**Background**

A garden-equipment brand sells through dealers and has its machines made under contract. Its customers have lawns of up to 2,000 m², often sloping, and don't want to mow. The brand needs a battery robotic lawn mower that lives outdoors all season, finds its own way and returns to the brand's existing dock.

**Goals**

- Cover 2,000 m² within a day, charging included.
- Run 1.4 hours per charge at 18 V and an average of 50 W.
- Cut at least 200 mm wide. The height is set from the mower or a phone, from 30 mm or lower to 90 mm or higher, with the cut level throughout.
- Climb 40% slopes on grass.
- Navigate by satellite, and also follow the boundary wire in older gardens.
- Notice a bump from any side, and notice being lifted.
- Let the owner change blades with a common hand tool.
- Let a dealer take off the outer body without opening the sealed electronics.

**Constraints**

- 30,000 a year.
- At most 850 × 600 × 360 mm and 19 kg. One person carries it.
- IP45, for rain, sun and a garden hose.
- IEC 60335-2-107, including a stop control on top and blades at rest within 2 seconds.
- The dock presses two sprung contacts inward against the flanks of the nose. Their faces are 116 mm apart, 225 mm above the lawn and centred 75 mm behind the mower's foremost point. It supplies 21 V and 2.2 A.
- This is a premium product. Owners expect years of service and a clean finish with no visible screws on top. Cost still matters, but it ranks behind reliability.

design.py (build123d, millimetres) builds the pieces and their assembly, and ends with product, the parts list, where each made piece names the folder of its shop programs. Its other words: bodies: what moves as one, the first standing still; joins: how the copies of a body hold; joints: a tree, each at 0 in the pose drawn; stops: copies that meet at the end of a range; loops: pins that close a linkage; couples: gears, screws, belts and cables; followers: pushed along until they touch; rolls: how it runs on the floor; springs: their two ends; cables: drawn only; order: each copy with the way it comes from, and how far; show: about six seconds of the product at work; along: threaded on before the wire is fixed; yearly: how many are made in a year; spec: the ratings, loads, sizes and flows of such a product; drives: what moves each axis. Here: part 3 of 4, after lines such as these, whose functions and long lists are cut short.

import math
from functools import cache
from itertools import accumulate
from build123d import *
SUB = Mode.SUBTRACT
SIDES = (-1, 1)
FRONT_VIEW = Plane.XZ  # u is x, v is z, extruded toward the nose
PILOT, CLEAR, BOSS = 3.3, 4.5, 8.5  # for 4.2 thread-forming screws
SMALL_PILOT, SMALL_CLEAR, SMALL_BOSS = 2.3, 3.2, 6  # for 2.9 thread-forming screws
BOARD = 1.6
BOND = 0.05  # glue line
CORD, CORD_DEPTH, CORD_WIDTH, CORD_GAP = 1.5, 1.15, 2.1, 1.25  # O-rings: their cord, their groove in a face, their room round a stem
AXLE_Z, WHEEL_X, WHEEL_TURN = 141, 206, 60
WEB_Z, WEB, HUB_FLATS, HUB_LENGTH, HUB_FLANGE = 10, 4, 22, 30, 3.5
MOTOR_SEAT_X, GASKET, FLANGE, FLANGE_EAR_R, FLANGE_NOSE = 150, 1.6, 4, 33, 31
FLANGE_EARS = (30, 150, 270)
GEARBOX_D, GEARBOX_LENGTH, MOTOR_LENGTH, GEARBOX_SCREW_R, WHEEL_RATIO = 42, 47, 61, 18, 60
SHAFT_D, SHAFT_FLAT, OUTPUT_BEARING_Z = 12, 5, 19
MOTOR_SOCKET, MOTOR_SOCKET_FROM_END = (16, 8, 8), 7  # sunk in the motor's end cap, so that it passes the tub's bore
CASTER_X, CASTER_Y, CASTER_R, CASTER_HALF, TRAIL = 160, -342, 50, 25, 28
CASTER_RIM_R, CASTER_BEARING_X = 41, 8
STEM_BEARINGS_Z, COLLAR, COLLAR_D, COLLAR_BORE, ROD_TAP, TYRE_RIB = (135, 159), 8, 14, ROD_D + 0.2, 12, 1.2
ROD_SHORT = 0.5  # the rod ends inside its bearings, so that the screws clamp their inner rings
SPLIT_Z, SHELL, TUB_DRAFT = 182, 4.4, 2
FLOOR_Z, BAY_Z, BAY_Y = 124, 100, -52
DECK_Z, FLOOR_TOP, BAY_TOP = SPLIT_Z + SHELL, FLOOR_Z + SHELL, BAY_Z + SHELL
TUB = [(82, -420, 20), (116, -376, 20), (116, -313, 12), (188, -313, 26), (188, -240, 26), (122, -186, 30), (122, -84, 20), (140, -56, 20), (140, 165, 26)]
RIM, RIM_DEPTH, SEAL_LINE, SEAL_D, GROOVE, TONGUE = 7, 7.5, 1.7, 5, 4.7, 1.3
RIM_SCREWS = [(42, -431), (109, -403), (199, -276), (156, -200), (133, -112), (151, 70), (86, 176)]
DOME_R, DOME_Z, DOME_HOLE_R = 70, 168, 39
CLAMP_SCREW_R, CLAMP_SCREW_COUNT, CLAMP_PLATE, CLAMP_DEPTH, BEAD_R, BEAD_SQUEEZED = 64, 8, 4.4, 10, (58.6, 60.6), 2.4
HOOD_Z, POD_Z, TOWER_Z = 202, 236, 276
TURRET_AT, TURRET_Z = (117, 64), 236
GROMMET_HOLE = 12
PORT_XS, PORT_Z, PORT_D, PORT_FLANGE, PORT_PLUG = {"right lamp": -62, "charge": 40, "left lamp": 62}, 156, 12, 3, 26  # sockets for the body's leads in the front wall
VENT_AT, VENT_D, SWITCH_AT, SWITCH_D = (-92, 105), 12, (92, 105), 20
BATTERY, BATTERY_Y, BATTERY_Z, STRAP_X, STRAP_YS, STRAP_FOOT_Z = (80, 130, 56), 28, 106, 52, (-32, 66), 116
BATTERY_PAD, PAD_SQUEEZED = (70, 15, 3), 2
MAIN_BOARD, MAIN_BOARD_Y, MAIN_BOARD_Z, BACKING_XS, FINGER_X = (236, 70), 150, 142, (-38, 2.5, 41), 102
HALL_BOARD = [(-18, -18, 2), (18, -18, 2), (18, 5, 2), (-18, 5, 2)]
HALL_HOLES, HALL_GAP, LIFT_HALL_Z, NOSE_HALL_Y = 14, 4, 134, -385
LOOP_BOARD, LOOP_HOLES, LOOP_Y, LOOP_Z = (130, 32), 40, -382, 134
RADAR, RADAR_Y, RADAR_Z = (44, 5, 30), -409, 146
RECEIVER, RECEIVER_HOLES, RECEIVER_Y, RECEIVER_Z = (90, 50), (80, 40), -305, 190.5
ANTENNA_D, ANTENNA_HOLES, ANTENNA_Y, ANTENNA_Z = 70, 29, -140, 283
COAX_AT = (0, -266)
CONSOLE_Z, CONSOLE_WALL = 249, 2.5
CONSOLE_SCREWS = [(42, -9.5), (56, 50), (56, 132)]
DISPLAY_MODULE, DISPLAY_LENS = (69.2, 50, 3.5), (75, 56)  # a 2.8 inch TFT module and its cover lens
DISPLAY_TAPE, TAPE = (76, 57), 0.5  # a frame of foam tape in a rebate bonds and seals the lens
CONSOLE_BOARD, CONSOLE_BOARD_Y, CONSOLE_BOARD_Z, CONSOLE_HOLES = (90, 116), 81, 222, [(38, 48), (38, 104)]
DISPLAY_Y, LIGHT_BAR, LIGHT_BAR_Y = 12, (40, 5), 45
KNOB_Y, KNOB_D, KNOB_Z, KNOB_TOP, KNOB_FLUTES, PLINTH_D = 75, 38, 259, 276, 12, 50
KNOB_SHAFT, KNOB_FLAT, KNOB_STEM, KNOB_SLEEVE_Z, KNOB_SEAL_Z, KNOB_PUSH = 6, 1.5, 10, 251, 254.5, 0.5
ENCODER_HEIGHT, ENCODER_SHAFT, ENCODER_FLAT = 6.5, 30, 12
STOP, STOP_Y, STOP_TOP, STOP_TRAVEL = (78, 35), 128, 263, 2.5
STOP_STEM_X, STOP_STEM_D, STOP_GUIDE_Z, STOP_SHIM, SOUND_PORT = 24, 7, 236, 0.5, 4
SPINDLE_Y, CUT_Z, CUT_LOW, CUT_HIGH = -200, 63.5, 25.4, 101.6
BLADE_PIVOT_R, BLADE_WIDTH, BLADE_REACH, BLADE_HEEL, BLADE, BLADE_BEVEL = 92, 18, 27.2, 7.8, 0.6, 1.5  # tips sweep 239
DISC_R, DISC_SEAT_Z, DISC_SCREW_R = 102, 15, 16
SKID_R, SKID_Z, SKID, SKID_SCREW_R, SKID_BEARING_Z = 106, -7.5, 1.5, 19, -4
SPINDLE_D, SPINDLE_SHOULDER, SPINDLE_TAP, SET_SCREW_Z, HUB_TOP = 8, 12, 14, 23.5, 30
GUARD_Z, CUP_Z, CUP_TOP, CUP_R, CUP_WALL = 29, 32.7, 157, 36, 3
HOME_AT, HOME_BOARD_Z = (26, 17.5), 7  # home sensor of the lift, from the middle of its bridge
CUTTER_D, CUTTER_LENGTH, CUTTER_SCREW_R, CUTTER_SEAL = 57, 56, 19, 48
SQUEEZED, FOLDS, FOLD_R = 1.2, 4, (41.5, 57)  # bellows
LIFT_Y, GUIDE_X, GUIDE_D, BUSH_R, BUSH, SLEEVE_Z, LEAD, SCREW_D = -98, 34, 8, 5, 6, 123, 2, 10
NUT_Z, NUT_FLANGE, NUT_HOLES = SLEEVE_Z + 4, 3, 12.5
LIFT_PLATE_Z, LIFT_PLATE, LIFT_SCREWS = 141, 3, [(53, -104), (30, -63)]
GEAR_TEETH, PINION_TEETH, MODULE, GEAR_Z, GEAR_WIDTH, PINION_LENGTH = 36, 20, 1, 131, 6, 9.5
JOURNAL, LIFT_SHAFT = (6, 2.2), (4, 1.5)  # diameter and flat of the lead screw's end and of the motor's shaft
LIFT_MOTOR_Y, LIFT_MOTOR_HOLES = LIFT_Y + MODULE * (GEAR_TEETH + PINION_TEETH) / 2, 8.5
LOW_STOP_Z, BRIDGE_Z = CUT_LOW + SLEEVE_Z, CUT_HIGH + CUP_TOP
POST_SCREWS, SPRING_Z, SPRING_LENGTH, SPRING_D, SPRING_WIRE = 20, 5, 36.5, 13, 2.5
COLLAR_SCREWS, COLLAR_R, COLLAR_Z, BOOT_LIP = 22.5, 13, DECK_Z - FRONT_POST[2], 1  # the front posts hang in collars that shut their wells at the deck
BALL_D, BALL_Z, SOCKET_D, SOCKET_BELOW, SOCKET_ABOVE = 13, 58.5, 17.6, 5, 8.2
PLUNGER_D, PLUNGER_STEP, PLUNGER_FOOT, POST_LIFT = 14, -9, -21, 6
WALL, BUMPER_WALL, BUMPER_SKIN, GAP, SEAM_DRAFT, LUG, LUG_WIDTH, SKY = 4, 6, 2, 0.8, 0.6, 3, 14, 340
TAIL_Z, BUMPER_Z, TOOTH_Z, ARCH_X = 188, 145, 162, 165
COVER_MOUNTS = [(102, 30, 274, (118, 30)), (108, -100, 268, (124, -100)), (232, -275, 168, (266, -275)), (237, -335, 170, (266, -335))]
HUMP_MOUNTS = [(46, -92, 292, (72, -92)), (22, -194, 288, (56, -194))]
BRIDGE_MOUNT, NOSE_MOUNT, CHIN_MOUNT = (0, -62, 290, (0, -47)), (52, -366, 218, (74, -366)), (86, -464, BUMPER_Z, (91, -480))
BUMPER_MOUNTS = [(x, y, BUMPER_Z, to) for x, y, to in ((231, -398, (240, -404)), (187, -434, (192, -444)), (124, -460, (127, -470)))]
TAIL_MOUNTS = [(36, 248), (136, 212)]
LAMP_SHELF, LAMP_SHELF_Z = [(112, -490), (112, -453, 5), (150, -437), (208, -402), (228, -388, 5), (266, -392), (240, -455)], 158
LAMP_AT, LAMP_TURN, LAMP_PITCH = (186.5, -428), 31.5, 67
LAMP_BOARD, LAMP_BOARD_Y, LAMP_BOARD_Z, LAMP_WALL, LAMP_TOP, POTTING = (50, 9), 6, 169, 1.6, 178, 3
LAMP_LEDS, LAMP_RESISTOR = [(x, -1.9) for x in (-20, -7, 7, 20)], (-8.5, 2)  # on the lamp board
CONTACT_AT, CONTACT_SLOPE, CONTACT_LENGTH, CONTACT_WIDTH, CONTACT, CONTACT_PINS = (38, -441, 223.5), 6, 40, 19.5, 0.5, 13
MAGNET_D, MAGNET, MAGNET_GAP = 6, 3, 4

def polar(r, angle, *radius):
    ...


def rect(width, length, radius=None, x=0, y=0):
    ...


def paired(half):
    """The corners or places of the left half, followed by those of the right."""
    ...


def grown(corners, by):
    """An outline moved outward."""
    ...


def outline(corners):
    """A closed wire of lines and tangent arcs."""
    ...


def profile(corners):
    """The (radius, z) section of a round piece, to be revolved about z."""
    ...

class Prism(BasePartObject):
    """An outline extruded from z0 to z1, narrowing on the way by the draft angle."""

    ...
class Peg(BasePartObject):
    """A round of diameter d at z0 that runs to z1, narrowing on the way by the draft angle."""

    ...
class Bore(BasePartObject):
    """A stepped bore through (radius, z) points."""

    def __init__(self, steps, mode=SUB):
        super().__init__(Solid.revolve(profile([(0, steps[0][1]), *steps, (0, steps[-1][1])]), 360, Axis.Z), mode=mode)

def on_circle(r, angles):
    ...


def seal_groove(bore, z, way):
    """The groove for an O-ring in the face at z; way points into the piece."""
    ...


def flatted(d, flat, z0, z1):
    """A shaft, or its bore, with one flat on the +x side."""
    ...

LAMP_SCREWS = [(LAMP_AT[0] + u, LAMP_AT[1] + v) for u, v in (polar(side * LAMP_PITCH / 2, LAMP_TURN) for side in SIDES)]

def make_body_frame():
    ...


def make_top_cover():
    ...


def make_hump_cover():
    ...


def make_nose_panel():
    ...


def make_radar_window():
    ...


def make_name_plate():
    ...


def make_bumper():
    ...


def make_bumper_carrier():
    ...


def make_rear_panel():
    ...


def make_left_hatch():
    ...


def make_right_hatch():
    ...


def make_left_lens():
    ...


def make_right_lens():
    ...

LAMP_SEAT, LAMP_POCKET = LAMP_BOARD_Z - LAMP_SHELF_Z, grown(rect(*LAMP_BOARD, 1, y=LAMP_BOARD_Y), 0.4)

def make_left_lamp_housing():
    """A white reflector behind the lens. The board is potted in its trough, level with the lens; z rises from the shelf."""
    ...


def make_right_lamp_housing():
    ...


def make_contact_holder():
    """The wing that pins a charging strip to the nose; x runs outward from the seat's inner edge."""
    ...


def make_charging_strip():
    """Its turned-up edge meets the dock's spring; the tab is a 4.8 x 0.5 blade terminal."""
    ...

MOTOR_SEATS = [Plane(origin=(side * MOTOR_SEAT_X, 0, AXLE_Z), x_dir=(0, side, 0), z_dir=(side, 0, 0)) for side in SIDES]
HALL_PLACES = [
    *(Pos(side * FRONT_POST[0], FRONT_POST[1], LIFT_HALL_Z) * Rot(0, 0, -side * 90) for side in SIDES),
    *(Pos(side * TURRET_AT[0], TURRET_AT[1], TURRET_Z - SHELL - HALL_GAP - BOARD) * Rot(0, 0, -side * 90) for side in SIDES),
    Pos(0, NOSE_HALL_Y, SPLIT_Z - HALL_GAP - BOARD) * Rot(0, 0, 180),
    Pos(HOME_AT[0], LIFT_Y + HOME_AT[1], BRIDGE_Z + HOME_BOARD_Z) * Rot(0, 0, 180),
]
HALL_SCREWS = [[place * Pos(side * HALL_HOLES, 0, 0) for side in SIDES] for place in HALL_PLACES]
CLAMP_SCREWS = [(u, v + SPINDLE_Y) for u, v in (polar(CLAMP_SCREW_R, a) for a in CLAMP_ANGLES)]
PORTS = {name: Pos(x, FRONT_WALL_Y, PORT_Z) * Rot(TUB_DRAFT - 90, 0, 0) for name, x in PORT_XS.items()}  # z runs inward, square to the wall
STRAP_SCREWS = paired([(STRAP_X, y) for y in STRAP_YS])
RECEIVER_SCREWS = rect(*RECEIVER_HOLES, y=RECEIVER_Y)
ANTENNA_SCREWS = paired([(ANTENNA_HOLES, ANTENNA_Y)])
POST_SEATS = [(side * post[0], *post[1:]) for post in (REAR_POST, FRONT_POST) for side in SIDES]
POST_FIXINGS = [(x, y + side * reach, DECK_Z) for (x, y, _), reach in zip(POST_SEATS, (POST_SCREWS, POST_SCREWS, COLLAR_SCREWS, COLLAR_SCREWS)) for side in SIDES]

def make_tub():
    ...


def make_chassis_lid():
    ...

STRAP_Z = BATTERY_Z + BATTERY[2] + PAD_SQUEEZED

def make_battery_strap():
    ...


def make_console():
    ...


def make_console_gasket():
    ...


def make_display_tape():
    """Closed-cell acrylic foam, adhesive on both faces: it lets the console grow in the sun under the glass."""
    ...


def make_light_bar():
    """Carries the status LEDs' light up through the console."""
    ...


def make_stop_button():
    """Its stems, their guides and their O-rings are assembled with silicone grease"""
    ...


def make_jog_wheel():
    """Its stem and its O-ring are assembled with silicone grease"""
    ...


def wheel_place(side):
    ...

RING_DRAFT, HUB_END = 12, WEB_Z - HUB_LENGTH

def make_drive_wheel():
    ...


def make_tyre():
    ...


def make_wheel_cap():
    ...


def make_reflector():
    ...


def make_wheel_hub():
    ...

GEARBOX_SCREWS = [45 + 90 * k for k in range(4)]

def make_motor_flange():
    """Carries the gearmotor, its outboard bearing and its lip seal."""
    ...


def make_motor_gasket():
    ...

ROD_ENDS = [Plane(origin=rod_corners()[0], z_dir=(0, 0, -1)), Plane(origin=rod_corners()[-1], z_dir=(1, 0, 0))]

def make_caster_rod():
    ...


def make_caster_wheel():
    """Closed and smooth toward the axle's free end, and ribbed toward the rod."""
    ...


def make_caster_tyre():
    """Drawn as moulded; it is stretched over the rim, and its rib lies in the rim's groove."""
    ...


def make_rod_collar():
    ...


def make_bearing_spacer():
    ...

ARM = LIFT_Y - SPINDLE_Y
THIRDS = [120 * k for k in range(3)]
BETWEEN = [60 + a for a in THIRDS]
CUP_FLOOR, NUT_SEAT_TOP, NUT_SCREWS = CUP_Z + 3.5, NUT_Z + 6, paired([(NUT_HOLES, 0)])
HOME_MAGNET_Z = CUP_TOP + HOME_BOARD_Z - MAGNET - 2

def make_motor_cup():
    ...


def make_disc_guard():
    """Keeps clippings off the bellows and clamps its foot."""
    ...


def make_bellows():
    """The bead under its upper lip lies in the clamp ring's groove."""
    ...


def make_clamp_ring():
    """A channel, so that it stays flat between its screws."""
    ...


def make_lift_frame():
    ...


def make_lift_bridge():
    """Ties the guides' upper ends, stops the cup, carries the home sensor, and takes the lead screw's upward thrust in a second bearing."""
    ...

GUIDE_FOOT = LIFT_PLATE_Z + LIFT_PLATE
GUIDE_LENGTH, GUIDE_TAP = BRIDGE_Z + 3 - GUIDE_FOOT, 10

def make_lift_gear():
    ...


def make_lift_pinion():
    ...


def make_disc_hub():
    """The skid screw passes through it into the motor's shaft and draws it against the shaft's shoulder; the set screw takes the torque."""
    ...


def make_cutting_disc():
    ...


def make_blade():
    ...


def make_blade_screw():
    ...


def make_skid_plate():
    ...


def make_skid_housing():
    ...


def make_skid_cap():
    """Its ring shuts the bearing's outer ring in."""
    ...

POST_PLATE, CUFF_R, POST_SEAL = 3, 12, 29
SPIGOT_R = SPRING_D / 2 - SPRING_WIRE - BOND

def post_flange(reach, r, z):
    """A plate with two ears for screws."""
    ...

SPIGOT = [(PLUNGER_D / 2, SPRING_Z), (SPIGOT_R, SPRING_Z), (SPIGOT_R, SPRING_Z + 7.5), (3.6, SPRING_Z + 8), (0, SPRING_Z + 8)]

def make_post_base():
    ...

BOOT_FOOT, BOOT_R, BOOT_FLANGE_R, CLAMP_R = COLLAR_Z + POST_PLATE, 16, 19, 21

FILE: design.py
def make_post_collar():
    """Hangs in the well from the deck, where its O-ring seals, and guides and stops the plunger."""
    with BuildPart() as collar:
        post_flange(COLLAR_SCREWS, CLAMP_R - 3, COLLAR_Z)
        Peg(2 * CLAMP_R, COLLAR_Z, BOOT_FOOT)
        Peg(2 * COLLAR_R, COLLAR_Z, 0, 0.7)
        Bore([(PLUNGER_D / 2 + 0.2, 0), (PLUNGER_D / 2 + 0.2, POST_PLATE), (COLLAR_R - 2.5, POST_PLATE), (COLLAR_R - 2.15, BOOT_FOOT)])
        add(seal_groove(POST_SEAL, COLLAR_Z, 1), mode=SUB)
        with Locations((0, -COLLAR_SCREWS), (0, COLLAR_SCREWS)):
            Peg(CLEAR, COLLAR_Z, BOOT_FOOT, mode=SUB)
    return collar.part


def make_boot_clamp():
    """Squeezes the foot of the boot onto the collar; it shares the collar's screws."""
    with BuildPart() as clamp:
        post_flange(COLLAR_SCREWS, CLAMP_R - 3, 0)
        Peg(2 * CLAMP_R, 0, POST_PLATE)
        Peg(2 * BOOT_R + 4.6, POST_PLATE, POST_PLATE + 6, 0.7)
        Bore([(BOOT_FLANGE_R + 0.6, 0), (BOOT_FLANGE_R + 0.6, SQUEEZED), (BOOT_R + 0.3, SQUEEZED), (BOOT_R + 0.45, POST_PLATE + 6)])
        with Locations((0, -COLLAR_SCREWS), (0, COLLAR_SCREWS)):
            Peg(CLEAR, 0, POST_PLATE, mode=SUB)
    return clamp.part


def make_lift_plunger():
    r, step, foot = PLUNGER_D / 2, PLUNGER_STEP, PLUNGER_FOOT
    with BuildPart() as plunger:
        revolve(profile([(0, SPRING_Z + 6), (1.8, SPRING_Z + 6), (1.9, SPRING_Z - 2.5), (4.4, SPRING_Z - 2.5), (4.7, foot + MAGNET), (5 + BOND, foot + MAGNET), (5 + BOND, foot), (r - 0.5, foot), (r - 0.1, foot + 0.5), (r, step),
                         (9.5, step), (9.5, -POST_LIFT), (r + 0.1, -POST_LIFT), *SPIGOT]), Axis.Z)
    return plunger.part


SPRING_TOP = SPRING_Z + SPRING_LENGTH
BOOT_TOP = SPRING_TOP + BOOT_LIP  # each boot's lip is pinched between its spring and the ball stud


def boot_face(depth):
    r, neck, lip = CUFF_R - 0.62 + depth, SPRING_D / 2 + 0.3 + depth, SPRING_TOP + depth
    return [(r, POST_PLATE), (r - 0.1, 16, 3), (r - 1.6, 19, 3), (r - 1.8, 28, 3), (r - 3.6, 31, 3), (neck, lip), (SPIGOT_R + 0.1, lip)]


def make_post_boot():
    with BuildPart() as boot:
        revolve(profile(boot_face(0) + boot_face(1.2)[::-1]), Axis.Z)
    return boot.part


def lift_boot_face(depth):
    """The under face, or one so far above it: a rolling fold that has the length for the plunger's stroke and the post's bend."""
    crest = BOOT_TOP + 4 + depth
    return [(BOOT_R - 1.2 + depth, BOOT_FOOT + depth * 1.25), (BOOT_R - 1.6 + depth, crest, 1.2 + depth), (11.2 - depth, crest, 1.2 + depth), (10.2 - depth, SPRING_TOP + depth, 2 - depth), (SPIGOT_R + 0.1, SPRING_TOP + depth)]


def make_lift_boot():
    with BuildPart() as boot:
        revolve(profile([(BOOT_FLANGE_R, BOOT_FOOT), *lift_boot_face(0), *lift_boot_face(1.2)[::-1], (BOOT_FLANGE_R, BOOT_FOOT + SQUEEZED + 0.3)]), Axis.Z)
    return boot.part


def make_post_socket():
    """Its lip snaps over the ball, whose middle is the origin."""
    r, ball = SOCKET_D / 2 - 0.1, BALL_D / 2 + 0.05
    with BuildPart() as socket:
        revolve(profile([(0, SOCKET_ABOVE), (r - 0.8, SOCKET_ABOVE), (r - 0.03, SOCKET_ABOVE - 0.8), (r + 0.1, -SOCKET_BELOW), (ball + 0.4, -SOCKET_BELOW), (ball - 1.2, -3.4), (0, -3.4)]), Axis.Z)
        Sphere(ball, mode=SUB)
    return socket.part


def coil(outer, wire, length):
    with BuildPart() as spring:
        Peg(outer, 0, length)
        Peg(outer - 2 * wire, 0, length, mode=SUB)
    return spring.part


STOP_SPRING, STOP_SPRING_FREE = (11, 0.9, STOP_TOP - 2 - CONSOLE_Z - STOP_SHIM), 16.5


def make_stop_spring():
    return coil(*STOP_SPRING)


# ---------------------------------------------------------------- circuit boards, bare
def circuit_board(plan, holes=()):
    with BuildPart() as board:
        Prism(plan, 0, BOARD)
        for hole in holes:
            with Locations(hole):
                Peg(SMALL_CLEAR, 0, BOARD, mode=SUB)
    return board.part


BOARDS = {
    "main": (rect(*MAIN_BOARD, 2), []),
    "console": (rect(*CONSOLE_BOARD, 3), paired([(x, y - CONSOLE_BOARD_Y) for x, y in CONSOLE_HOLES])),
    "hall": (HALL_BOARD, paired([(HALL_HOLES, 0)])),
    "loop": (rect(*LOOP_BOARD, 2), paired([(LOOP_HOLES, 0)])),
    "lamp": (rect(*LAMP_BOARD, 1), []),
}


def make_main_board():
    return circuit_board(*BOARDS["main"])


def make_console_board():
    with BuildPart() as board:
        add(circuit_board(*BOARDS["console"]))
        for side in SIDES:  # for the encoder's lugs
            Prism(rect(2.5, 2, 0.9, y=KNOB_Y - CONSOLE_BOARD_Y + side * 5.6), 0, BOARD, mode=SUB)
    return board.part


def make_hall_board():
    return circuit_board(*BOARDS["hall"])


def make_loop_board():
    return circuit_board(*BOARDS["loop"])


def make_lamp_board():
    return circuit_board(*BOARDS["lamp"])


# ---------------------------------------------------------------- bought parts
def turned(*corners):
    with BuildPart() as part:
        revolve(profile(corners), Axis.Z)
    return part.part


def ring(bore, outside, width):
    return turned((bore / 2, 0), (outside / 2, 0), (outside / 2, width), (bore / 2, width))


def disc(d, height):
    return turned((0, 0), (d / 2, 0), (d / 2, height), (0, height))


@cache
def cross_screw(d, length, head, height, tip):
    with BuildPart() as screw:
        revolve(profile([(0, -length), (tip[0], -length), (d / 2, tip[1] - length), (d / 2, 0), (head / 2, 0), (head / 2, 0.5 * height), (0.6 * d, height), (0, height)]), Axis.Z)
        for size in ((d, 0.2 * d), (0.2 * d, d)):
            Prism(rect(*size), 0.4 * height, height, mode=SUB)
    return screw.part


def tapping_screw(d, length):
    return cross_screw(d, length, 1.9 * d, 0.83 * d, (0.1 * d, 0.8 * d))


def pan_screw(d, length):
    return cross_screw(d, length, *{3: (5.6, 2.4), 4: (8, 3.1)}[d], (0.39 * d, 0.12 * d))


def six_sides(flats):
    return [polar(flats / math.sqrt(3), 60 * k) for k in range(6)]


def button_screw(d, length):
    r, height, key = {5: (4.75, 2.75, 3), 6: (5.25, 3.3, 4)}[d]
    with BuildPart() as screw:
        revolve(profile([(0, -length), (d / 2 - 0.6, -length), (d / 2, 0.6 - length), (d / 2, 0), (r, 0), (r, 0.15 * height), (0.88 * r, 0.48 * height), (0.4 * d, height), (0, height)]), Axis.Z)
        Prism(six_sides(key), 0.3 * height, height, mode=SUB)
    return screw.part


def cap_screw(d, length):
    with BuildPart() as screw:
        revolve(profile([(0, -length), (d / 2 - 0.5, -length), (d / 2, 0.5 - length), (d / 2, 0), (0.85 * d, 0), (0.85 * d, d - 0.4), (0.85 * d - 0.4, d), (0, d)]), Axis.Z)
        Prism(six_sides(0.8 * d), d / 2, d, mode=SUB)
    return screw.part


def lock_nut(d, flats, height):
    with BuildPart() as nut:
        Prism(six_sides(flats), 0, height)
        Peg(d, 0, height, mode=SUB)
    return nut.part


def o_ring(bore):
    with BuildPart() as seal:
        Torus((bore + CORD) / 2, CORD / 2)
    return seal.part


def set_screw():
    with BuildPart() as screw:
        revolve(profile([(0, -6), (1.55, -6), (2, -5.5), (2, 0), (0, 0)]), Axis.Z)
        Prism(six_sides(2), -2.3, 0, mode=SUB)
    return screw.part


def tapped(d, places, z0, z1):
    return [{"male": False, "d": d, "pitch": {3: 0.5, 4: 0.7, 5: 0.8, 6: 1, 12: 1.5, 20: 1}[d], "from": [x, y, z0], "to": [x, y, z1]} for x, y in places]


# Wheel gearmotor, with z outward from its face
SHAFT_SHOULDER = WHEEL_X + HUB_END - MOTOR_SEAT_X - GASKET
SHAFT_END, MOTOR_END = SHAFT_SHOULDER + HUB_LENGTH + WEB, -GEARBOX_LENGTH - MOTOR_LENGTH
MOTOR_SOCKET_Z = MOTOR_END + MOTOR_SOCKET_FROM_END


def wheel_gearbox():
    r = GEARBOX_D / 2
    with BuildPart() as gearbox:
        revolve(profile([(6.05, 2), (11, 2), (11, 0), (r, 0), (r, -GEARBOX_LENGTH), (r - 3, -GEARBOX_LENGTH), (r - 3, -14), (6.05, -14)]), Axis.Z)
        with on_circle(GEARBOX_SCREW_R, GEARBOX_SCREWS):
            Peg(3, 0, -8, mode=SUB)
    return gearbox.part


def wheel_output():
    """Planet carriers and shaft."""
    with BuildPart() as output:
        revolve(profile([(0, SHAFT_SHOULDER), (SHAFT_D / 2, SHAFT_SHOULDER), (SHAFT_D / 2, -14.1), (17, -14.1), (17, 1 - GEARBOX_LENGTH), (4.5, 1 - GEARBOX_LENGTH), (4.5, 12 - GEARBOX_LENGTH), (0, 12 - GEARBOX_LENGTH)]), Axis.Z)
        add(flatted(SHAFT_D, SHAFT_FLAT, SHAFT_SHOULDER, SHAFT_END))
        Peg(6, SHAFT_END, SHAFT_END - 14, mode=SUB)
    return output.part


def wheel_stator():
    r, front = GEARBOX_D / 2, -GEARBOX_LENGTH
    with BuildPart() as stator:
        revolve(profile([(2.55, front), (r, front), (r, MOTOR_END, 2), (0, MOTOR_END), (0, MOTOR_END + 3), (2.55, MOTOR_END + 3), (2.55, MOTOR_END + 9), (10.5, MOTOR_END + 9), (10.5, front - 6), (2.55, front - 6)]), Axis.Z)
        Prism(rect(MOTOR_SOCKET[0], 2 * MOTOR_SOCKET[2], y=r), MOTOR_SOCKET_Z - MOTOR_SOCKET[1] / 2, MOTOR_SOCKET_Z + MOTOR_SOCKET[1] / 2, mode=SUB)
        Prism(rect(3, 2 * MOTOR_SOCKET[2], y=r), MOTOR_SOCKET_Z, MOTOR_SOCKET_Z + MOTOR_SOCKET[1] / 2 + 2, mode=SUB)  # key
    return stator.part


def wheel_rotor():
    front = -GEARBOX_LENGTH
    return turned((0, front + 11), (4, front + 11), (4, front + 0.1), (2.5, front + 0.1), (2.5, front - 6.1), (10, front - 6.1), (10, MOTOR_END + 9.1), (2.5, MOTOR_END + 9.1), (2.5, MOTOR_END + 3.1), (0, MOTOR_END + 3.1))


def lip_seal():
    return turned((SHAFT_D / 2 - 0.1, 1), (7.5, 0.6), (8.5, 1.2), (11, 1.2), (11, 0), (12.62, 0), (12.62, 5), (7.5, 5), (SHAFT_D / 2 - 0.1, 1.8))


# Cutting motor, with z up from the blades
CUTTER_TOP = CUP_FLOOR + CUTTER_LENGTH


def cutter_stator():
    r, bore = CUTTER_D / 2, SPINDLE_SHOULDER / 2 + 0.05
    with BuildPart() as stator:
        revolve(profile([(bore, CUP_FLOOR - 2), (11, CUP_FLOOR - 2), (11, CUP_FLOOR), (r, CUP_FLOOR), (r, CUTTER_TOP, 2), (0, CUTTER_TOP), (0, CUTTER_TOP - 3), (bore, CUTTER_TOP - 3), (bore, CUTTER_TOP - 10),
                         (14.5, CUTTER_TOP - 10), (14.5, CUP_FLOOR + 10), (bore, CUP_FLOOR + 10)]), Axis.Z)
        with on_circle(CUTTER_SCREW_R, BETWEEN):
            Peg(4, CUP_FLOOR, CUP_FLOOR + 8, mode=SUB)
    return stator.part


def cutter_rotor():
    with BuildPart() as rotor:
        add(flatted(SPINDLE_D, SPINDLE_D / 2 - 0.5, DISC_SEAT_Z - 1, HUB_TOP))
        Peg(5, DISC_SEAT_Z - 1, DISC_SEAT_Z - 1 + SPINDLE_TAP, mode=SUB)
        Peg(SPINDLE_SHOULDER, HUB_TOP, CUTTER_TOP - 3.1)
        Peg(28, CUP_FLOOR + 10.1, CUTTER_TOP - 10.1)
    return rotor.part


# Height drive
LIFT_MOTOR_LENGTH, LIFT_BEARING_Z = 62, GUIDE_FOOT - 1.5


def lift_motor_case():
    with BuildPart() as case:
        revolve(profile([(2.05, -2.5), (3.5, -2.5), (3.5, 0), (12.5, 0), (12.5, 21), (12.2, 21), (12.2, 52), (11, 52), (11, LIFT_MOTOR_LENGTH), (0, LIFT_MOTOR_LENGTH), (0, 10), (7, 10), (7, 7), (2.05, 7)]), Axis.Z)
        with Locations(*paired([(LIFT_MOTOR_HOLES, 0)])):
            Peg(3, 0, 5, mode=SUB)
    return case.part


def lift_motor_shaft():
    foot = GEAR_Z - GUIDE_FOOT
    with BuildPart() as shaft:
        add(flatted(*LIFT_SHAFT, foot, foot + PINION_LENGTH))
        Peg(LIFT_SHAFT[0], foot + PINION_LENGTH, 8)
        Peg(13, 7.1, 9.9)
    return shaft.part


def guide_shaft():
    with BuildPart() as shaft:
        Peg(GUIDE_D, 0, GUIDE_LENGTH)
        chamfer(shaft.edges().filter_by(GeomType.CIRCLE), 0.5)
        for end, way in ((0, 1), (GUIDE_LENGTH, -1)):
            Peg(4, end, end + way * GUIDE_TAP, mode=SUB)
    return shaft.part


def lead_screw():
    with BuildPart() as screw:
        add(flatted(*JOURNAL, GEAR_Z, GEAR_Z + GEAR_WIDTH))
        Peg(JOURNAL[0], GEAR_Z + GEAR_WIDTH, BRIDGE_Z + 7)
        Peg(8, LIFT_BEARING_Z + 5, BRIDGE_Z - 0.2)
        Peg(SCREW_D, LIFT_BEARING_Z + 6, BRIDGE_Z - 1.2)
    return screw.part


def lead_nut():
    with BuildPart() as nut:
        Prism(rect(2 * NUT_HOLES + 7, 16, 7), -NUT_FLANGE, 0)
        Peg(14, 0, 12)
        Peg(SCREW_D + 0.1, -NUT_FLANGE, 12, mode=SUB)
        with Locations(*NUT_SCREWS):
            Peg(SMALL_CLEAR, -NUT_FLANGE, 0, mode=SUB)
    return nut.part


def ball_stud():
    foot = BOOT_TOP
    with BuildPart() as stud:
        revolve(profile([(0, foot - 10), (3.6, foot - 10), (SPIGOT_R, foot - 9.5), (SPIGOT_R, foot), (SPRING_D / 2, foot), (SPRING_D / 2, foot + 2), (3, foot + 4), (3, BALL_Z), (0, BALL_Z)]), Axis.Z)
        with Locations((0, 0, BALL_Z)):
            Sphere(BALL_D / 2)
    return stud.part


def cord_seal():
    path = Pos(0, 0, SPLIT_Z - SEAL_D / 2) * outline(grown(paired(TUB), SEAL_LINE))
    with BuildPart() as seal:
        with BuildSketch(Plane(path @ 0, z_dir=path % 0)):
            Circle(SEAL_D / 2)
        sweep(path=path)
    return seal.part


def grommet(lead):
    """Moulded on its lead, and drawn as it is before the wall squeezes it."""
    r = GROMMET_HOLE / 2 + 0.6
    return turned((lead / 2, -2), (r + 1.5, -2, 1), (r + 1.5, 0), (r, 0), (r, SHELL), (r + 0.8, SHELL), (r - 1.5, SHELL + 2.5), (lead / 2, SHELL + 2.5))


BUSH_LENGTH, PORT_BARREL = 11, 9  # of the threads of vent, main switch and sockets


def vent():
    r = VENT_D / 2
    with BuildPart() as plug:
        revolve(profile([(0, -6), (r + 3.5, -6, 1.5), (r + 3.5, 0), (r, 0), (r, BUSH_LENGTH), (3.5, BUSH_LENGTH), (3.5, -3), (0, -3)]), Axis.Z)
        add(seal_groove(VENT_D + 1, 0, -1), mode=SUB)
    return plug.part


def rocker_switch():
    r = SWITCH_D / 2
    with BuildPart() as switch:
        revolve(profile([(0, -3), (r + 3.5, -3, 1), (r + 3.5, 0), (r, 0), (r, BUSH_LENGTH), (r - 1, BUSH_LENGTH), (r - 1, 17), (0, 17)]), Axis.Z)
        add(seal_groove(SWITCH_D + 1, 0, -1), mode=SUB)
        Prism([(-7, -3), (7, -3), (7, -6), (-7, -4)], -5, 5, on=FRONT_VIEW)
        for side in SIDES:
            Prism(rect(6.3, 0.8, y=side * 3.5), 17, 25)
    return switch.part


def port_socket():
    r = PORT_D / 2
    with BuildPart() as socket:
        revolve(profile([(0, -PORT_FLANGE - PORT_BARREL), (r, -PORT_FLANGE - PORT_BARREL), (r, -PORT_FLANGE), (r + 3.5, -PORT_FLANGE), (r + 3.5, 0), (r, 0), (r, BUSH_LENGTH), (0, BUSH_LENGTH)]), Axis.Z)
        add(seal_groove(PORT_D + 1, 0, -1), mode=SUB)
    return socket.part


def port_plug():
    """Its origin is its mouth."""
    r = PORT_D / 2
    return turned((r, 0), (r + 1.5, 0), (r + 1.5, -12), (r - 0.5, -12), (r - 2.5, -PORT_PLUG), (0, -PORT_PLUG), (0, -PORT_BARREL - 0.6), (r, -PORT_BARREL - 0.6))


def potting():
    """A clear bead over the LEDs, their resistor and the lead's joints."""
    with BuildPart() as fill:
        Prism(grown(LAMP_POCKET, 0.02), LAMP_SEAT + BOARD, LAMP_SEAT + BOARD + POTTING, 12)
        for (x, y), size in ((LAMP_RESISTOR, (6.2, 3)), *((led, (2.8, 2)) for led in LAMP_LEDS)):
            Prism(rect(*size, x=x, y=LAMP_BOARD_Y + y), LAMP_SEAT + BOARD, LAMP_SEAT + BOARD + 1.4, mode=SUB)
    return fill.part


def push_on_ring():
    r = KNOB_STEM / 2 - 0.07
    return turned((r, -1.5), (r + 2.5, -0.3), (9, -0.3), (9, 0), (r + 2.4, 0), (r, -1.15))


def battery_pad():
    with BuildPart() as pad:
        Prism(rect(*BATTERY_PAD[:2]), 0, BATTERY_PAD[2])
    return pad.part


def battery():
    with BuildPart() as pack:
        Prism(rect(*BATTERY[:2], 6), 0, BATTERY[2])
    return pack.part


def radar():
    with BuildPart() as module:
        Prism(rect(*RADAR[:2]), -RADAR[2] / 2, RADAR[2] / 2)
        Prism(rect(14, 6, y=RADAR[1] / 2 + 3), 2, 8)  # socket
    return module.part


def receiver():
    with BuildPart() as module:
        Prism(rect(*RECEIVER, 3), -BOARD, 0)
        Prism(rect(62, 36, 1), -BOARD - 3.5, -BOARD)  # screening can
        with GridLocations(*RECEIVER_HOLES, 2, 2):
            Peg(SMALL_CLEAR, -BOARD, 0, mode=SUB)
    return module.part


def antenna():
    with BuildPart() as module:
        Peg(ANTENNA_D, 0, BOARD)
        Prism(rect(36, 36, 3), BOARD, BOARD + 6)
        Prism(rect(25, 25, 2), BOARD + 6, BOARD + 10)
        with Locations(*paired([(ANTENNA_HOLES, 0)])):
            Peg(SMALL_CLEAR, 0, BOARD, mode=SUB)
    return module.part


def display():
    with BuildPart() as module:
        Prism(rect(*DISPLAY_LENS, 3), 0, 1)
        Prism(rect(*DISPLAY_MODULE[:2]), -DISPLAY_MODULE[2], 0)
    return module.part


def encoder_case():
    with BuildPart() as case:
        Prism(rect(12, 12), 0, ENCODER_HEIGHT)
        Peg(7, ENCODER_HEIGHT, ENCODER_HEIGHT + 10)
        Peg(KNOB_SHAFT + 0.1, 2, ENCODER_HEIGHT + 10, mode=SUB)
        Peg(10, 2 - KNOB_PUSH, 4, mode=SUB)
    return case.part


def encoder_shaft():
    top = ENCODER_HEIGHT + ENCODER_SHAFT
    with BuildPart() as shaft:
        Peg(9.6, 2, 4)
        Peg(KNOB_SHAFT, 4, top - ENCODER_FLAT)
        add(flatted(KNOB_SHAFT, KNOB_FLAT, top - ENCODER_FLAT, top))
    return shaft.part


STOP_WASHER = 0.8
STOP_PIN_Z = STOP_GUIDE_Z - STOP_WASHER - 2.45 - CONSOLE_BOARD_Z


def stop_switch_case():
    with BuildPart() as case:
        Prism(rect(12.8, 6.4), 0, 7.5)
        Peg(4.1, 1, 7.5, mode=SUB)
    return case.part


def stop_switch_pin():
    return turned((0, 4), (2, 4), (2, STOP_PIN_Z), (0, STOP_PIN_Z))


# ---------------------------------------------------------------- assembly
OVER = Rot(180, 0, 0)


def copies(piece, places, then=Location()):
    return [place * then * piece for place in places]


def from_above(spots, z=None):
    return [Pos(p[0], p[1], p[2] if z is None else z) for p in spots]


def from_below(spots, z=None):
    return [place * OVER for place in from_above(spots, z)]


def under_lugs(mounts):
    return from_below(paired([(m[0], m[1], m[2] - LUG) for m in mounts]))


def around(places, r, angles, z):
    return [place * Rot(0, 0, a) * Pos(r, 0, z) for place in places for a in angles]


def each(places, heights):
    return [place * Pos(0, 0, z) for place in places for z in heights]


WHEELS = [wheel_place(side) for side in SIDES]
MOTORS = [seat.offset(GASKET).location for seat in MOTOR_SEATS]
OUTPUTS = each(WHEELS, [HUB_END - SHAFT_SHOULDER])
STEMS = [Pos(side * CASTER_X, CASTER_Y, 0) for side in SIDES]
CASTERS = [stem * Pos(0, TRAIL, CASTER_R) * Rot(0, 90, 0) for stem in STEMS]
CASTER_BEARINGS = each(CASTERS, (-CASTER_BEARING_X - 8, CASTER_BEARING_X))

COLLARS = [place for stem, caster in zip(STEMS, CASTERS) for place in (stem * Pos(0, 0, STEM_BEARINGS_Z[0] - COLLAR), caster * Pos(0, 0, CASTER_BEARING_X + 8))]
SPACERS = [place for stem, caster in zip(STEMS, CASTERS) for place in (stem * Pos(0, 0, STEM_BEARINGS_Z[0] + 8), caster * Pos(0, 0, -CASTER_BEARING_X))]
ROD_CAPS = [stem * end.offset(-ROD_SHORT).location * OVER for stem in STEMS for end in ROD_ENDS]
LEAD_D, TWIN_D, TWIN_X = 2.8, 2.2, 1.6  # thin leads, and the pair for charging
PORT_PLACES = list(PORTS.values())
SPINDLE, LIFT, LIFT_MOTOR = Pos(0, SPINDLE_Y, CUT_Z), Pos(0, LIFT_Y, 0), Pos(0, LIFT_MOTOR_Y, 0)
PIVOTS = around([SPINDLE], BLADE_PIVOT_R, THIRDS, 0)
GUIDES = paired([(GUIDE_X, LIFT_Y)])
POSTS = from_above(POST_SEATS)
STOP_STEMS = paired([(STOP_STEM_X, STOP_Y)])
CONTACTS = [Pos(side * CONTACT_AT[0], *CONTACT_AT[1:]) * Rot(CONTACT_SLOPE, 0, 90 - side * 90) for side in SIDES]
LAMPS = [Pos(side * LAMP_AT[0], LAMP_AT[1], LAMP_SHELF_Z) * Rot(0, 0, side * LAMP_TURN) for side in SIDES]
MAGNETS = [*paired([(*TURRET_AT, TURRET_Z + MAGNET_GAP)]), (0, NOSE_HALL_Y, DECK_Z + MAGNET_GAP)]
GEAR_MESH = Rot(0, 0, 180 / PINION_TEETH)

if __name__ == "__main__":
    body_screw, long_screw, board_screw = tapping_screw(4.2, 13), tapping_screw(4.2, 16), tapping_screw(2.9, 8)
    inner_6000, outer_6000 = ring(10, 15.1, 8), ring(15.7, 26, 8)
    assembly = Compound(children=[
        Location() * make_tub(),  # Tub-1
        Location() * make_chassis_lid(),  # Chassis lid-1
        Location() * cord_seal(),  # Cord seal-1
        *copies(long_screw, from_above(paired(RIM_SCREWS), DECK_Z)),  # Rim screw
        Pos(*COAX_AT, HOOD_Z - SHELL) * grommet(LEAD_D),  # Grommet-1
        *copies(port_socket(), PORT_PLACES),  # Body socket
        *copies(o_ring(PORT_D + 1), each(PORT_PLACES, [-CORD_DEPTH / 2])),  # Socket seal
        *copies(lock_nut(PORT_D, 17, 5), each(PORT_PLACES, [SHELL * math.cos(math.radians(TUB_DRAFT))])),  # Socket nut
        *copies(port_plug(), each(PORT_PLACES, [-PORT_FLANGE])),  # Body plug
        Pos(*VENT_AT, BAY_Z) * vent(),  # Vent-1
        Pos(*VENT_AT, BAY_Z - CORD_DEPTH / 2) * o_ring(VENT_D + 1),  # Vent seal-1
        Pos(*VENT_AT, BAY_TOP) * lock_nut(VENT_D, 17, 5),  # Vent nut-1
        Pos(*SWITCH_AT, BAY_Z) * rocker_switch(),  # Main switch-1
        Pos(*SWITCH_AT, BAY_Z - CORD_DEPTH / 2) * o_ring(SWITCH_D + 1),  # Switch seal-1
        Pos(*SWITCH_AT, BAY_TOP) * lock_nut(SWITCH_D, 24, 5),  # Switch nut-1
        Pos(0, BATTERY_Y, BATTERY_Z) * battery(),  # Battery-1
        *copies(battery_pad(), [Pos(0, y, STRAP_Z - PAD_SQUEEZED) for y in STRAP_YS]),  # Battery pad
        *copies(make_battery_strap(), [Pos(0, y, 0) for y in STRAP_YS]),  # Battery strap
        *copies(body_screw, from_above(STRAP_SCREWS, STRAP_FOOT_Z + 3)),  # Strap screw
        Pos(0, MAIN_BOARD_Y + BOARD / 2, MAIN_BOARD_Z) * Rot(90, 0, 0) * make_main_board(),  # Main board-1
        *copies(make_hall_board(), HALL_PLACES),  # Hall board
        *copies(board_screw, [s for board in HALL_SCREWS[:2] for s in board], Pos(0, 0, BOARD)),  # Lift sensor screw
        *copies(board_screw, HALL_SCREWS[5], Pos(0, 0, BOARD)),  # Home sensor screw
        *copies(board_screw, [s for board in HALL_SCREWS[2:5] for s in board], OVER),  # Bump sensor screw
        Pos(0, LOOP_Y, LOOP_Z) * make_loop_board(),  # Loop board-1
        *copies(board_screw, from_above(paired([(LOOP_HOLES, LOOP_Y)]), LOOP_Z + BOARD)),  # Loop board screw
        Pos(0, RADAR_Y, RADAR_Z) * radar(),  # Radar-1
        Pos(0, RECEIVER_Y, RECEIVER_Z) * receiver(),  # Receiver-1
        *copies(board_screw, from_below(RECEIVER_SCREWS, RECEIVER_Z - BOARD)),  # Receiver screw
        Pos(0, ANTENNA_Y, ANTENNA_Z) * antenna(),  # Antenna-1
        *copies(board_screw, from_above(ANTENNA_SCREWS, ANTENNA_Z + BOARD)),  # Antenna screw
        Location() * make_console(),  # Console-1
        Pos(0, 0, POD_Z) * make_console_gasket(),  # Console gasket-1
        *copies(body_screw, from_below(paired(CONSOLE_SCREWS), POD_Z - SHELL)),  # Console screw
        Pos(0, CONSOLE_BOARD_Y, CONSOLE_BOARD_Z - BOARD) * make_console_board(),  # Console board-1
        *copies(board_screw, from_below(paired(CONSOLE_HOLES), CONSOLE_BOARD_Z - BOARD)),  # Console board screw
        Pos(0, DISPLAY_Y, CONSOLE_Z - TAPE) * make_display_tape(),  # Display tape-1
        Pos(0, DISPLAY_Y, CONSOLE_Z) * display(),  # Display-1
        Pos(0, LIGHT_BAR_Y, CONSOLE_Z - CONSOLE_WALL) * make_light_bar(),  # Light bar-1
        Pos(0, KNOB_Y, CONSOLE_BOARD_Z) * encoder_case(),  # Encoder-1
        Pos(0, KNOB_Y, CONSOLE_BOARD_Z) * encoder_shaft(),  # Encoder shaft-1
        Pos(0, KNOB_Y, 0) * make_jog_wheel(),  # Jog wheel-1
        Pos(0, KNOB_Y, KNOB_SEAL_Z + CORD / 2) * o_ring(KNOB_STEM),  # Jog seal-1
        Pos(0, KNOB_Y, KNOB_SLEEVE_Z - 0.3) * push_on_ring(),  # Jog ring-1
        Pos(0, STOP_Y, CONSOLE_Z) * disc(SOUND_PORT + 6, 0.3),  # Sound membrane-1
        Pos(0, STOP_Y, 0) * make_stop_button(),  # Stop button-1
        *copies(o_ring(STOP_STEM_D), from_above(STOP_STEMS, CONSOLE_Z - CORD_WIDTH + CORD / 2)),  # Stop seal
        *copies(ring(8, 14, STOP_SHIM), from_above(STOP_STEMS, CONSOLE_Z)),  # Stop shim
        *copies(make_stop_spring(), from_above(STOP_STEMS, CONSOLE_Z + STOP_SHIM)),  # Stop spring
        *copies(ring(3.2, 9, STOP_WASHER), from_below(STOP_STEMS, STOP_GUIDE_Z)),  # Stop washer
        *copies(tapping_screw(2.9, 9.5), from_below(STOP_STEMS, STOP_GUIDE_Z - STOP_WASHER)),  # Stop screw
        *copies(stop_switch_case(), from_above(STOP_STEMS, CONSOLE_BOARD_Z)),  # Stop switch
        *copies(stop_switch_pin(), from_above(STOP_STEMS, CONSOLE_BOARD_Z)),  # Stop switch pin
        *copies(make_motor_gasket(), each(MOTORS, [-GASKET])),  # Motor gasket
        *copies(make_motor_flange(), MOTORS),  # Motor flange
        *copies(long_screw, around(MOTORS, FLANGE_EAR_R, FLANGE_EARS, FLANGE)),  # Flange screw
        *copies(pan_screw(3, 10), around(MOTORS, GEARBOX_SCREW_R, GEARBOX_SCREWS, FLANGE)),  # Gearbox screw
        *copies(wheel_gearbox(), MOTORS),  # Wheel gearbox
        *copies(wheel_stator(), MOTORS),  # Wheel stator
        *copies(wheel_rotor(), MOTORS),  # Wheel rotor
        *copies(wheel_output(), OUTPUTS),  # Wheel shaft
        *copies(ring(SHAFT_D, 15.8, 6), each(MOTORS, [OUTPUT_BEARING_Z])),  # Wheel bearing inner
        *copies(ring(16.4, 24, 6), each(MOTORS, [OUTPUT_BEARING_Z])),  # Wheel bearing outer
        *copies(lip_seal(), each(MOTORS, [OUTPUT_BEARING_Z + 6])),  # Lip seal
        *copies(make_wheel_hub(), WHEELS),  # Wheel hub
        *copies(make_drive_wheel(), WHEELS),  # Drive wheel
        *copies(make_tyre(), WHEELS),  # Tyre
        *copies(ring(6.6, 22, 2), each(WHEELS, [WEB_Z + WEB])),  # Wheel washer
        *copies(button_screw(6, 12), each(WHEELS, [WEB_Z + WEB + 2])),  # Wheel screw
        *copies(make_wheel_cap(), WHEELS),  # Wheel cap
        *copies(make_reflector(), WHEELS),  # Reflector
        *copies(inner_6000, each(STEMS, STEM_BEARINGS_Z)),  # Stem bearing inner
        *copies(outer_6000, each(STEMS, STEM_BEARINGS_Z)),  # Stem bearing outer
        *copies(make_caster_rod(), STEMS),  # Caster rod
        *copies(make_rod_collar(), COLLARS),  # Rod collar
        *copies(make_bearing_spacer(), SPACERS),  # Bearing spacer
        *copies(ring(5.3, 15, 1.2), ROD_CAPS),  # Rod washer
        *copies(button_screw(5, 10), each(ROD_CAPS, [1.2])),  # Rod screw
        *copies(inner_6000, CASTER_BEARINGS),  # Caster bearing inner
        *copies(outer_6000, CASTER_BEARINGS),  # Caster bearing outer
        *copies(make_caster_wheel(), CASTERS),  # Caster wheel
        *copies(make_caster_tyre(), CASTERS),  # Caster tyre
        Location() * make_lift_frame(),  # Lift frame-1
        *copies(body_screw, from_above(paired(LIFT_SCREWS), GUIDE_FOOT)),  # Lift frame screw
        *copies(guide_shaft(), from_above(GUIDES, GUIDE_FOOT)),  # Guide shaft
        *copies(pan_screw(4, 10), from_below(GUIDES, LIFT_PLATE_Z) + from_above(GUIDES, BRIDGE_Z + 6)),  # Guide screw
        LIFT * Pos(0, 0, BRIDGE_Z) * make_lift_bridge(),  # Lift bridge-1
        *copies(ring(6, 8.2, 5), each([LIFT], (LIFT_BEARING_Z, BRIDGE_Z))),  # Screw bearing inner
        *copies(ring(8.7, 13, 5), each([LIFT], (LIFT_BEARING_Z, BRIDGE_Z))),  # Screw bearing outer
        LIFT * lead_screw(),  # Lead screw-1
        LIFT * Pos(0, 0, CUT_Z + NUT_Z) * lead_nut(),  # Lead nut-1
        *copies(tapping_screw(2.9, 13), [LIFT * place for place in from_below(NUT_SCREWS, CUT_Z + NUT_Z - NUT_FLANGE)]),  # Nut screw
        LIFT * Pos(0, 0, GEAR_Z) * make_lift_gear(),  # Lift gear-1
        LIFT_MOTOR * Pos(0, 0, GUIDE_FOOT) * lift_motor_case(),  # Lift motor-1
        LIFT_MOTOR * Pos(0, 0, GUIDE_FOOT) * GEAR_MESH * lift_motor_shaft(),  # Lift motor shaft-1
        LIFT_MOTOR * Pos(0, 0, GEAR_Z) * GEAR_MESH * make_lift_pinion(),  # Lift pinion-1
        *copies(pan_screw(3, 6), from_below(paired([(LIFT_MOTOR_HOLES, LIFT_MOTOR_Y)]), LIFT_PLATE_Z)),  # Lift motor screw
        SPINDLE * make_motor_cup(),  # Motor cup-1
        SPINDLE * Pos(HOME_AT[0], ARM + HOME_AT[1], HOME_MAGNET_Z) * disc(MAGNET_D, MAGNET),  # Home magnet-1
        *copies(ring(GUIDE_D + 0.08, 2 * BUSH_R, BUSH), each(from_above(GUIDES, CUT_Z), (SLEEVE_Z, CUP_TOP - BUSH))),  # Guide bush
        SPINDLE * Pos(0, 0, CUP_FLOOR - CORD_DEPTH / 2) * o_ring(CUTTER_SEAL),  # Cutter seal-1
        SPINDLE * cutter_stator(),  # Cutter stator-1
        SPINDLE * cutter_rotor(),  # Cutter rotor-1
        SPINDLE * Pos(0, 0, CUP_Z - SQUEEZED) * make_bellows(),  # Bellows-1
        Pos(0, SPINDLE_Y, DOME_Z) * make_clamp_ring(),  # Clamp ring-1
        *copies(tapping_screw(2.9, 12), from_below(CLAMP_SCREWS, DOME_Z - CLAMP_PLATE)),  # Clamp screw
        SPINDLE * make_disc_guard(),  # Disc guard-1
        *copies(pan_screw(4, 12), around([SPINDLE], CUTTER_SCREW_R, BETWEEN, GUARD_Z), OVER),  # Cutter screw
        SPINDLE * make_disc_hub(),  # Disc hub-1
        SPINDLE * Pos(SPINDLE_D / 2 - 0.5 + 6, 0, SET_SCREW_Z) * Rot(0, 90, 0) * set_screw(),  # Set screw-1
        SPINDLE * make_cutting_disc(),  # Cutting disc-1
        *copies(pan_screw(4, 8), around([SPINDLE], DISC_SCREW_R, BETWEEN, DISC_SEAT_Z - 3), OVER),  # Disc screw
        *copies(turned((2, -8), (2.5, -8), (2.5, 0), (2, 0)), each(PIVOTS, [1.2]), OVER),  # Blade insert
        *copies(make_blade(), PIVOTS),  # Blade
        *copies(make_blade_screw(), PIVOTS),  # Blade screw
        SPINDLE * Pos(0, 0, SKID_BEARING_Z) * inner_6000,  # Skid bearing inner-1
        SPINDLE * Pos(0, 0, SKID_BEARING_Z) * outer_6000,  # Skid bearing outer-1
        SPINDLE * Pos(0, 0, SKID_BEARING_Z - 1.2) * ring(5.3, 15, 1.2),  # Skid washer-1
        SPINDLE * Pos(0, 0, SKID_BEARING_Z - 1.2) * OVER * cap_screw(5, 30),  # Skid screw-1
        SPINDLE * make_skid_housing(),  # Skid housing-1
        SPINDLE * make_skid_plate(),  # Skid plate-1
        SPINDLE * make_skid_cap(),  # Skid cap-1
        *copies(tapping_screw(2.9, 13), around([SPINDLE], SKID_SCREW_R, THIRDS, SKID_Z - 2.2), OVER),  # Skid cap screw
        *copies(make_post_base(), POSTS[:2]),  # Post base
        *copies(make_post_collar(), POSTS[2:]),  # Post collar
        *copies(o_ring(POST_SEAL), each(POSTS[2:], [COLLAR_Z + CORD_DEPTH / 2])),  # Post seal
        *copies(make_lift_plunger(), POSTS[2:]),  # Lift plunger
        *copies(disc(10, MAGNET), each(POSTS[2:], [PLUNGER_FOOT])),  # Lift magnet
        *copies(body_screw, from_above(POST_FIXINGS[:4], DECK_Z + POST_PLATE)),  # Post screw
        *copies(long_screw, from_above(POST_FIXINGS[4:], DECK_Z + 2 * POST_PLATE)),  # Collar screw
        *copies(make_boot_clamp(), each(POSTS[2:], [BOOT_FOOT])),  # Boot clamp
        *copies(coil(SPRING_D, SPRING_WIRE, SPRING_LENGTH), each(POSTS, [SPRING_Z])),  # Post spring
        *copies(ball_stud(), POSTS),  # Ball stud
        *copies(make_post_boot(), POSTS[:2]),  # Post boot
        *copies(make_lift_boot(), POSTS[2:]),  # Lift boot
        *copies(make_post_socket(), each(POSTS, [BALL_Z])),  # Post socket
        Location() * make_body_frame(),  # Body frame-1
        Location() * make_top_cover(),  # Top cover-1
        *copies(body_screw, under_lugs(COVER_MOUNTS)),  # Cover screw
        Location() * make_hump_cover(),  # Hump cover-1
        *copies(body_screw, under_lugs(HUMP_MOUNTS) + under_lugs([BRIDGE_MOUNT])[:1]),  # Hump screw
        Location() * make_name_plate(),  # Name plate-1
        Location() * make_nose_panel(),  # Nose panel-1
        *copies(body_screw, under_lugs([NOSE_MOUNT])),  # Nose screw
        Location() * make_radar_window(),  # Radar window-1
        *copies(make_charging_strip(), CONTACTS),  # Charging strip
        *copies(make_contact_holder(), CONTACTS),  # Contact holder
        Location() * make_bumper(),  # Bumper-1
        Location() * make_bumper_carrier(),  # Bumper carrier-1
        *copies(body_screw, under_lugs([*BUMPER_MOUNTS, CHIN_MOUNT])),  # Bumper screw
        Location() * make_rear_panel(),  # Rear panel-1
        *copies(tapping_screw(4.2, 32), from_below(paired(TAIL_MOUNTS), TAIL_Z - LUG)),  # Rear panel screw
        Location() * make_left_hatch(),  # Left hatch-1
        Location() * make_right_hatch(),  # Right hatch-1
        Location() * make_left_lens(),  # Left lens-1
        Location() * make_right_lens(),  # Right lens-1
        LAMPS[1] * make_left_lamp_housing(),  # Left lamp housing-1
        LAMPS[0] * make_right_lamp_housing(),  # Right lamp housing-1
        *copies(make_lamp_board(), LAMPS, Pos(0, LAMP_BOARD_Y, LAMP_SEAT)),  # Lamp board
        *copies(potting(), LAMPS),  # Lamp potting
        *copies(tapping_screw(2.9, 13), from_below(paired(LAMP_SCREWS), LAMP_SHELF_Z - LUG)),  # Lamp screw
        *copies(disc(MAGNET_D, MAGNET), from_above(MAGNETS)),  # Bump magnet
    ])


# ---------------------------------------------------------------- product
UP, DOWN, AHEAD, ASTERN, ACROSS = [0, 0, 1], [0, 0, -1], [0, -1, 0], [0, 1, 0], [1, 0, 0]
PORT_OUT, PORT_IN = ([0, *polar(way, TUB_DRAFT)] for way in SIDES)
HANDS = (("right", -1, 1), ("left", 1, 2))  # name, side, number of the copy
GREY, BLACK, PALE = "#58595b plastic", "#1d1d1f plastic", "#c4c5c7 plastic"
GEARMOTOR = "brushless motor 18 V 55 W 3600 rpm with Hall sensors and planetary gearbox 60:1, 42 mm"
CUTTER = "brushless motor 18 V 60 W 2500 rpm with Hall sensors and shaft seal, 57 mm"
LIFT_GEARMOTOR = "geared DC motor 18 V 4 W 220 rpm with encoder, 25 mm"
SCREW_SET = "stainless lead screw Tr10x2 with machined ends and bronze flange nut"
ENCODER = "rotary encoder 12 mm with push switch, 24 detents, 30 mm flatted shaft"
MICROSWITCH = "sealed plunger switch, normally closed, 30 V 2 A, opens at 1 mm of 3 mm travel"
LOCKED = " with locking patch"


def made(name, material, finish, **more):
    return {name: {"folder": name.lower().replace(" ", "_"), "material": material, "finish": finish, **more}}


def stock(name, *pieces):
    return {piece: {"bought": name} for piece in pieces}


def unit(piece, name, material, finish, grams, **more):
    return {piece: {"bought": name, "material": material, "finish": finish, "grams": grams, **more}}


def every(name, count, start=1):
    return [f"{name}-{k}" for k in range(start, start + count)]


def nth(k, *names):
    return [f"{name}-{k}" for name in names]


def put(what, way=None, travel=30):
    return {"put": what if isinstance(what, list) else [what], **({"from": way, "travel": travel} if way else {})}


def group(name, way, travel, *steps):
    return [{"group": name, "steps": list(steps)}, put("@" + name, way, travel)]


def bearing(name, *numbers):
    return [f"{name} bearing {race}-{k}" for k in numbers for race in ("inner", "outer")]


def at(place):
    return list(place.position)


def male(d, z0, z1):
    return [{**thread, "male": True} for thread in tapped(d, [(0, 0)], z0, z1)]


pieces = {
    **made("Body frame", "ASA", GREY), **made("Top cover", "ASA", "#2c2d2f plastic"), **made("Hump cover", "ASA", GREY), **made("Nose panel", "ASA", GREY),
    **made("Rear panel", "ASA", GREY), **made("Left hatch", "ASA", GREY), **made("Right hatch", "ASA", GREY),
    **made("Bumper", "TPE", "#1b1b1c rubber"), **made("Bumper carrier", "PP-GF30", BLACK),
    **made("Name plate", "ASA", "#38393b plastic"), **made("Radar window", "PC", "#0e0e10 plastic"), **made("Left lens", "PC", "clear"), **made("Right lens", "PC", "clear"),
    **made("Left lamp housing", "PC", "#f2f3f5 plastic"), **made("Right lamp housing", "PC", "#f2f3f5 plastic"), **unit("Lamp potting", "clear non-slump polyurethane potting resin", "resin", "clear", 1.5),
    **made("Contact holder", "ASA", GREY), **made("Charging strip", "phosphor bronze", "phosphor bronze"),
    **made("Tub", "PP-GF30", BLACK), **made("Chassis lid", "PP-GF30", BLACK), **made("Battery strap", "PP-GF30", BLACK),
    **made("Console", "ASA", BLACK), **made("Console gasket", "foam", "black rubber"), **made("Display tape", "foam", "black rubber"), **made("Light bar", "PC", "clear"),
    **made("Stop button", "ASA", "#d23a2a plastic"), **made("Jog wheel", "ASA", "#2c2d2f plastic"), **made("Stop spring", "stainless steel 304", "stainless steel"),
    **made("Drive wheel", "PP-GF30", PALE), **made("Tyre", "TPE", "black rubber"), **made("Wheel cap", "ASA", "#4e4f51 plastic"), **made("Reflector", "PC", "#f04e17 plastic"),
    **made("Wheel hub", "sintered stainless steel", "stainless steel"), **made("Motor flange", "PA6-GF30", BLACK), **made("Motor gasket", "rubber EPDM", "black rubber"),
    **made("Caster rod", "stainless steel 304", "stainless steel"), **made("Rod collar", "stainless steel 304", "stainless steel"), **made("Bearing spacer", "stainless steel 304", "stainless steel"),
    **made("Caster wheel", "PA6-GF30", BLACK), **made("Caster tyre", "rubber NR", "black rubber"),
    **made("Motor cup", "PA6-GF30", BLACK), **made("Disc guard", "PP-GF30", BLACK), **made("Bellows", "rubber EPDM", "black rubber"), **made("Clamp ring", "PP-GF30", BLACK),
    **made("Lift frame", "PA6-GF30", BLACK), **made("Lift bridge", "PA6-GF30", BLACK), **made("Lift gear", "acetal (POM)", "white plastic"), **made("Lift pinion", "acetal (POM)", "white plastic"),
    **unit("Guide shaft", "ground stainless shaft 8 h6, both ends tapped M4", "stainless steel 420", "stainless steel", 44, threads=tapped(4, [(0, 0)], 0, GUIDE_TAP) + tapped(4, [(0, 0)], GUIDE_LENGTH, GUIDE_LENGTH - GUIDE_TAP)),
    **unit("Guide bush", "steel-backed PTFE plain bearing 8 x 10 x 6", "mild steel S235", "zinc steel", 1.2),
    **made("Disc hub", "aluminium 6061-T6", "aluminium"), **made("Cutting disc", "PA6-GF30", BLACK),
    **made("Blade", "stainless steel 420", "stainless steel"), **made("Blade screw", "bolt steel 23MnB4", "zinc steel", threads=male(4, 8.2, 1.9)),  # its thread gets a locking patch
    **made("Skid plate", "aluminium 5052-H32", "aluminium"), **made("Skid housing", "PA6-GF30", BLACK), **made("Skid cap", "PA6-GF30", BLACK),
    **made("Post base", "PA6-GF30", BLACK), **made("Post collar", "PA6-GF30", BLACK), **made("Boot clamp", "PA6-GF30", BLACK), **made("Lift plunger", "PA6-GF30", BLACK),
    **made("Post boot", "rubber EPDM", "black rubber"), **made("Lift boot", "rubber EPDM", "black rubber"), **made("Post socket", "rubber EPDM", "black rubber"),
    **made("Main board", "FR4", "green"), **made("Console board", "FR4", "green"), **made("Hall board", "FR4", "green"), **made("Loop board", "FR4", "green"), **made("Lamp board", "FR4", "white"),
    **stock("TAPPING 4.2x16", "Rim screw", "Flange screw", "Collar screw"), **stock("TAPPING 4.2x32", "Rear panel screw"),
    **stock("TAPPING 4.2x13", "Strap screw", "Console screw", "Lift frame screw", "Post screw", "Cover screw", "Hump screw", "Nose screw", "Bumper screw"),
    **stock("TAPPING 2.9x8", "Lift sensor screw", "Home sensor screw", "Bump sensor screw", "Loop board screw", "Receiver screw", "Antenna screw", "Console board screw"),
    **stock("TAPPING 2.9x9.5", "Stop screw"), **stock("TAPPING 2.9x12", "Clamp screw"), **stock("TAPPING 2.9x13", "Skid cap screw", "Lamp screw", "Nut screw"),
    **stock("ISO7045 M3x10 with sealing ring and locking patch", "Gearbox screw"), **stock("ISO7045 M3x6" + LOCKED, "Lift motor screw"), **stock("ISO7045 M4x10" + LOCKED, "Guide screw"),
    **stock("ISO7045 M4x12" + LOCKED, "Cutter screw"), **stock("ISO7045 M4x8" + LOCKED, "Disc screw"), **stock("ISO4026 M4x6" + LOCKED, "Set screw"),
    **stock("ISO7380 M6x12" + LOCKED, "Wheel screw"), **stock("ISO7380 M5x10" + LOCKED, "Rod screw"), **stock("ISO4762 M5x30" + LOCKED, "Skid screw"), **stock("INSERT M4x8", "Blade insert"),
    **{name: {"bought": f"ORING {bore}x{CORD}"} for name, bore in (("Stop seal", STOP_STEM_D), ("Jog seal", KNOB_STEM), ("Vent seal", VENT_D + 1), ("Switch seal", SWITCH_D + 1), ("Socket seal", PORT_D + 1),
                                                                   ("Post seal", POST_SEAL), ("Cutter seal", CUTTER_SEAL))},
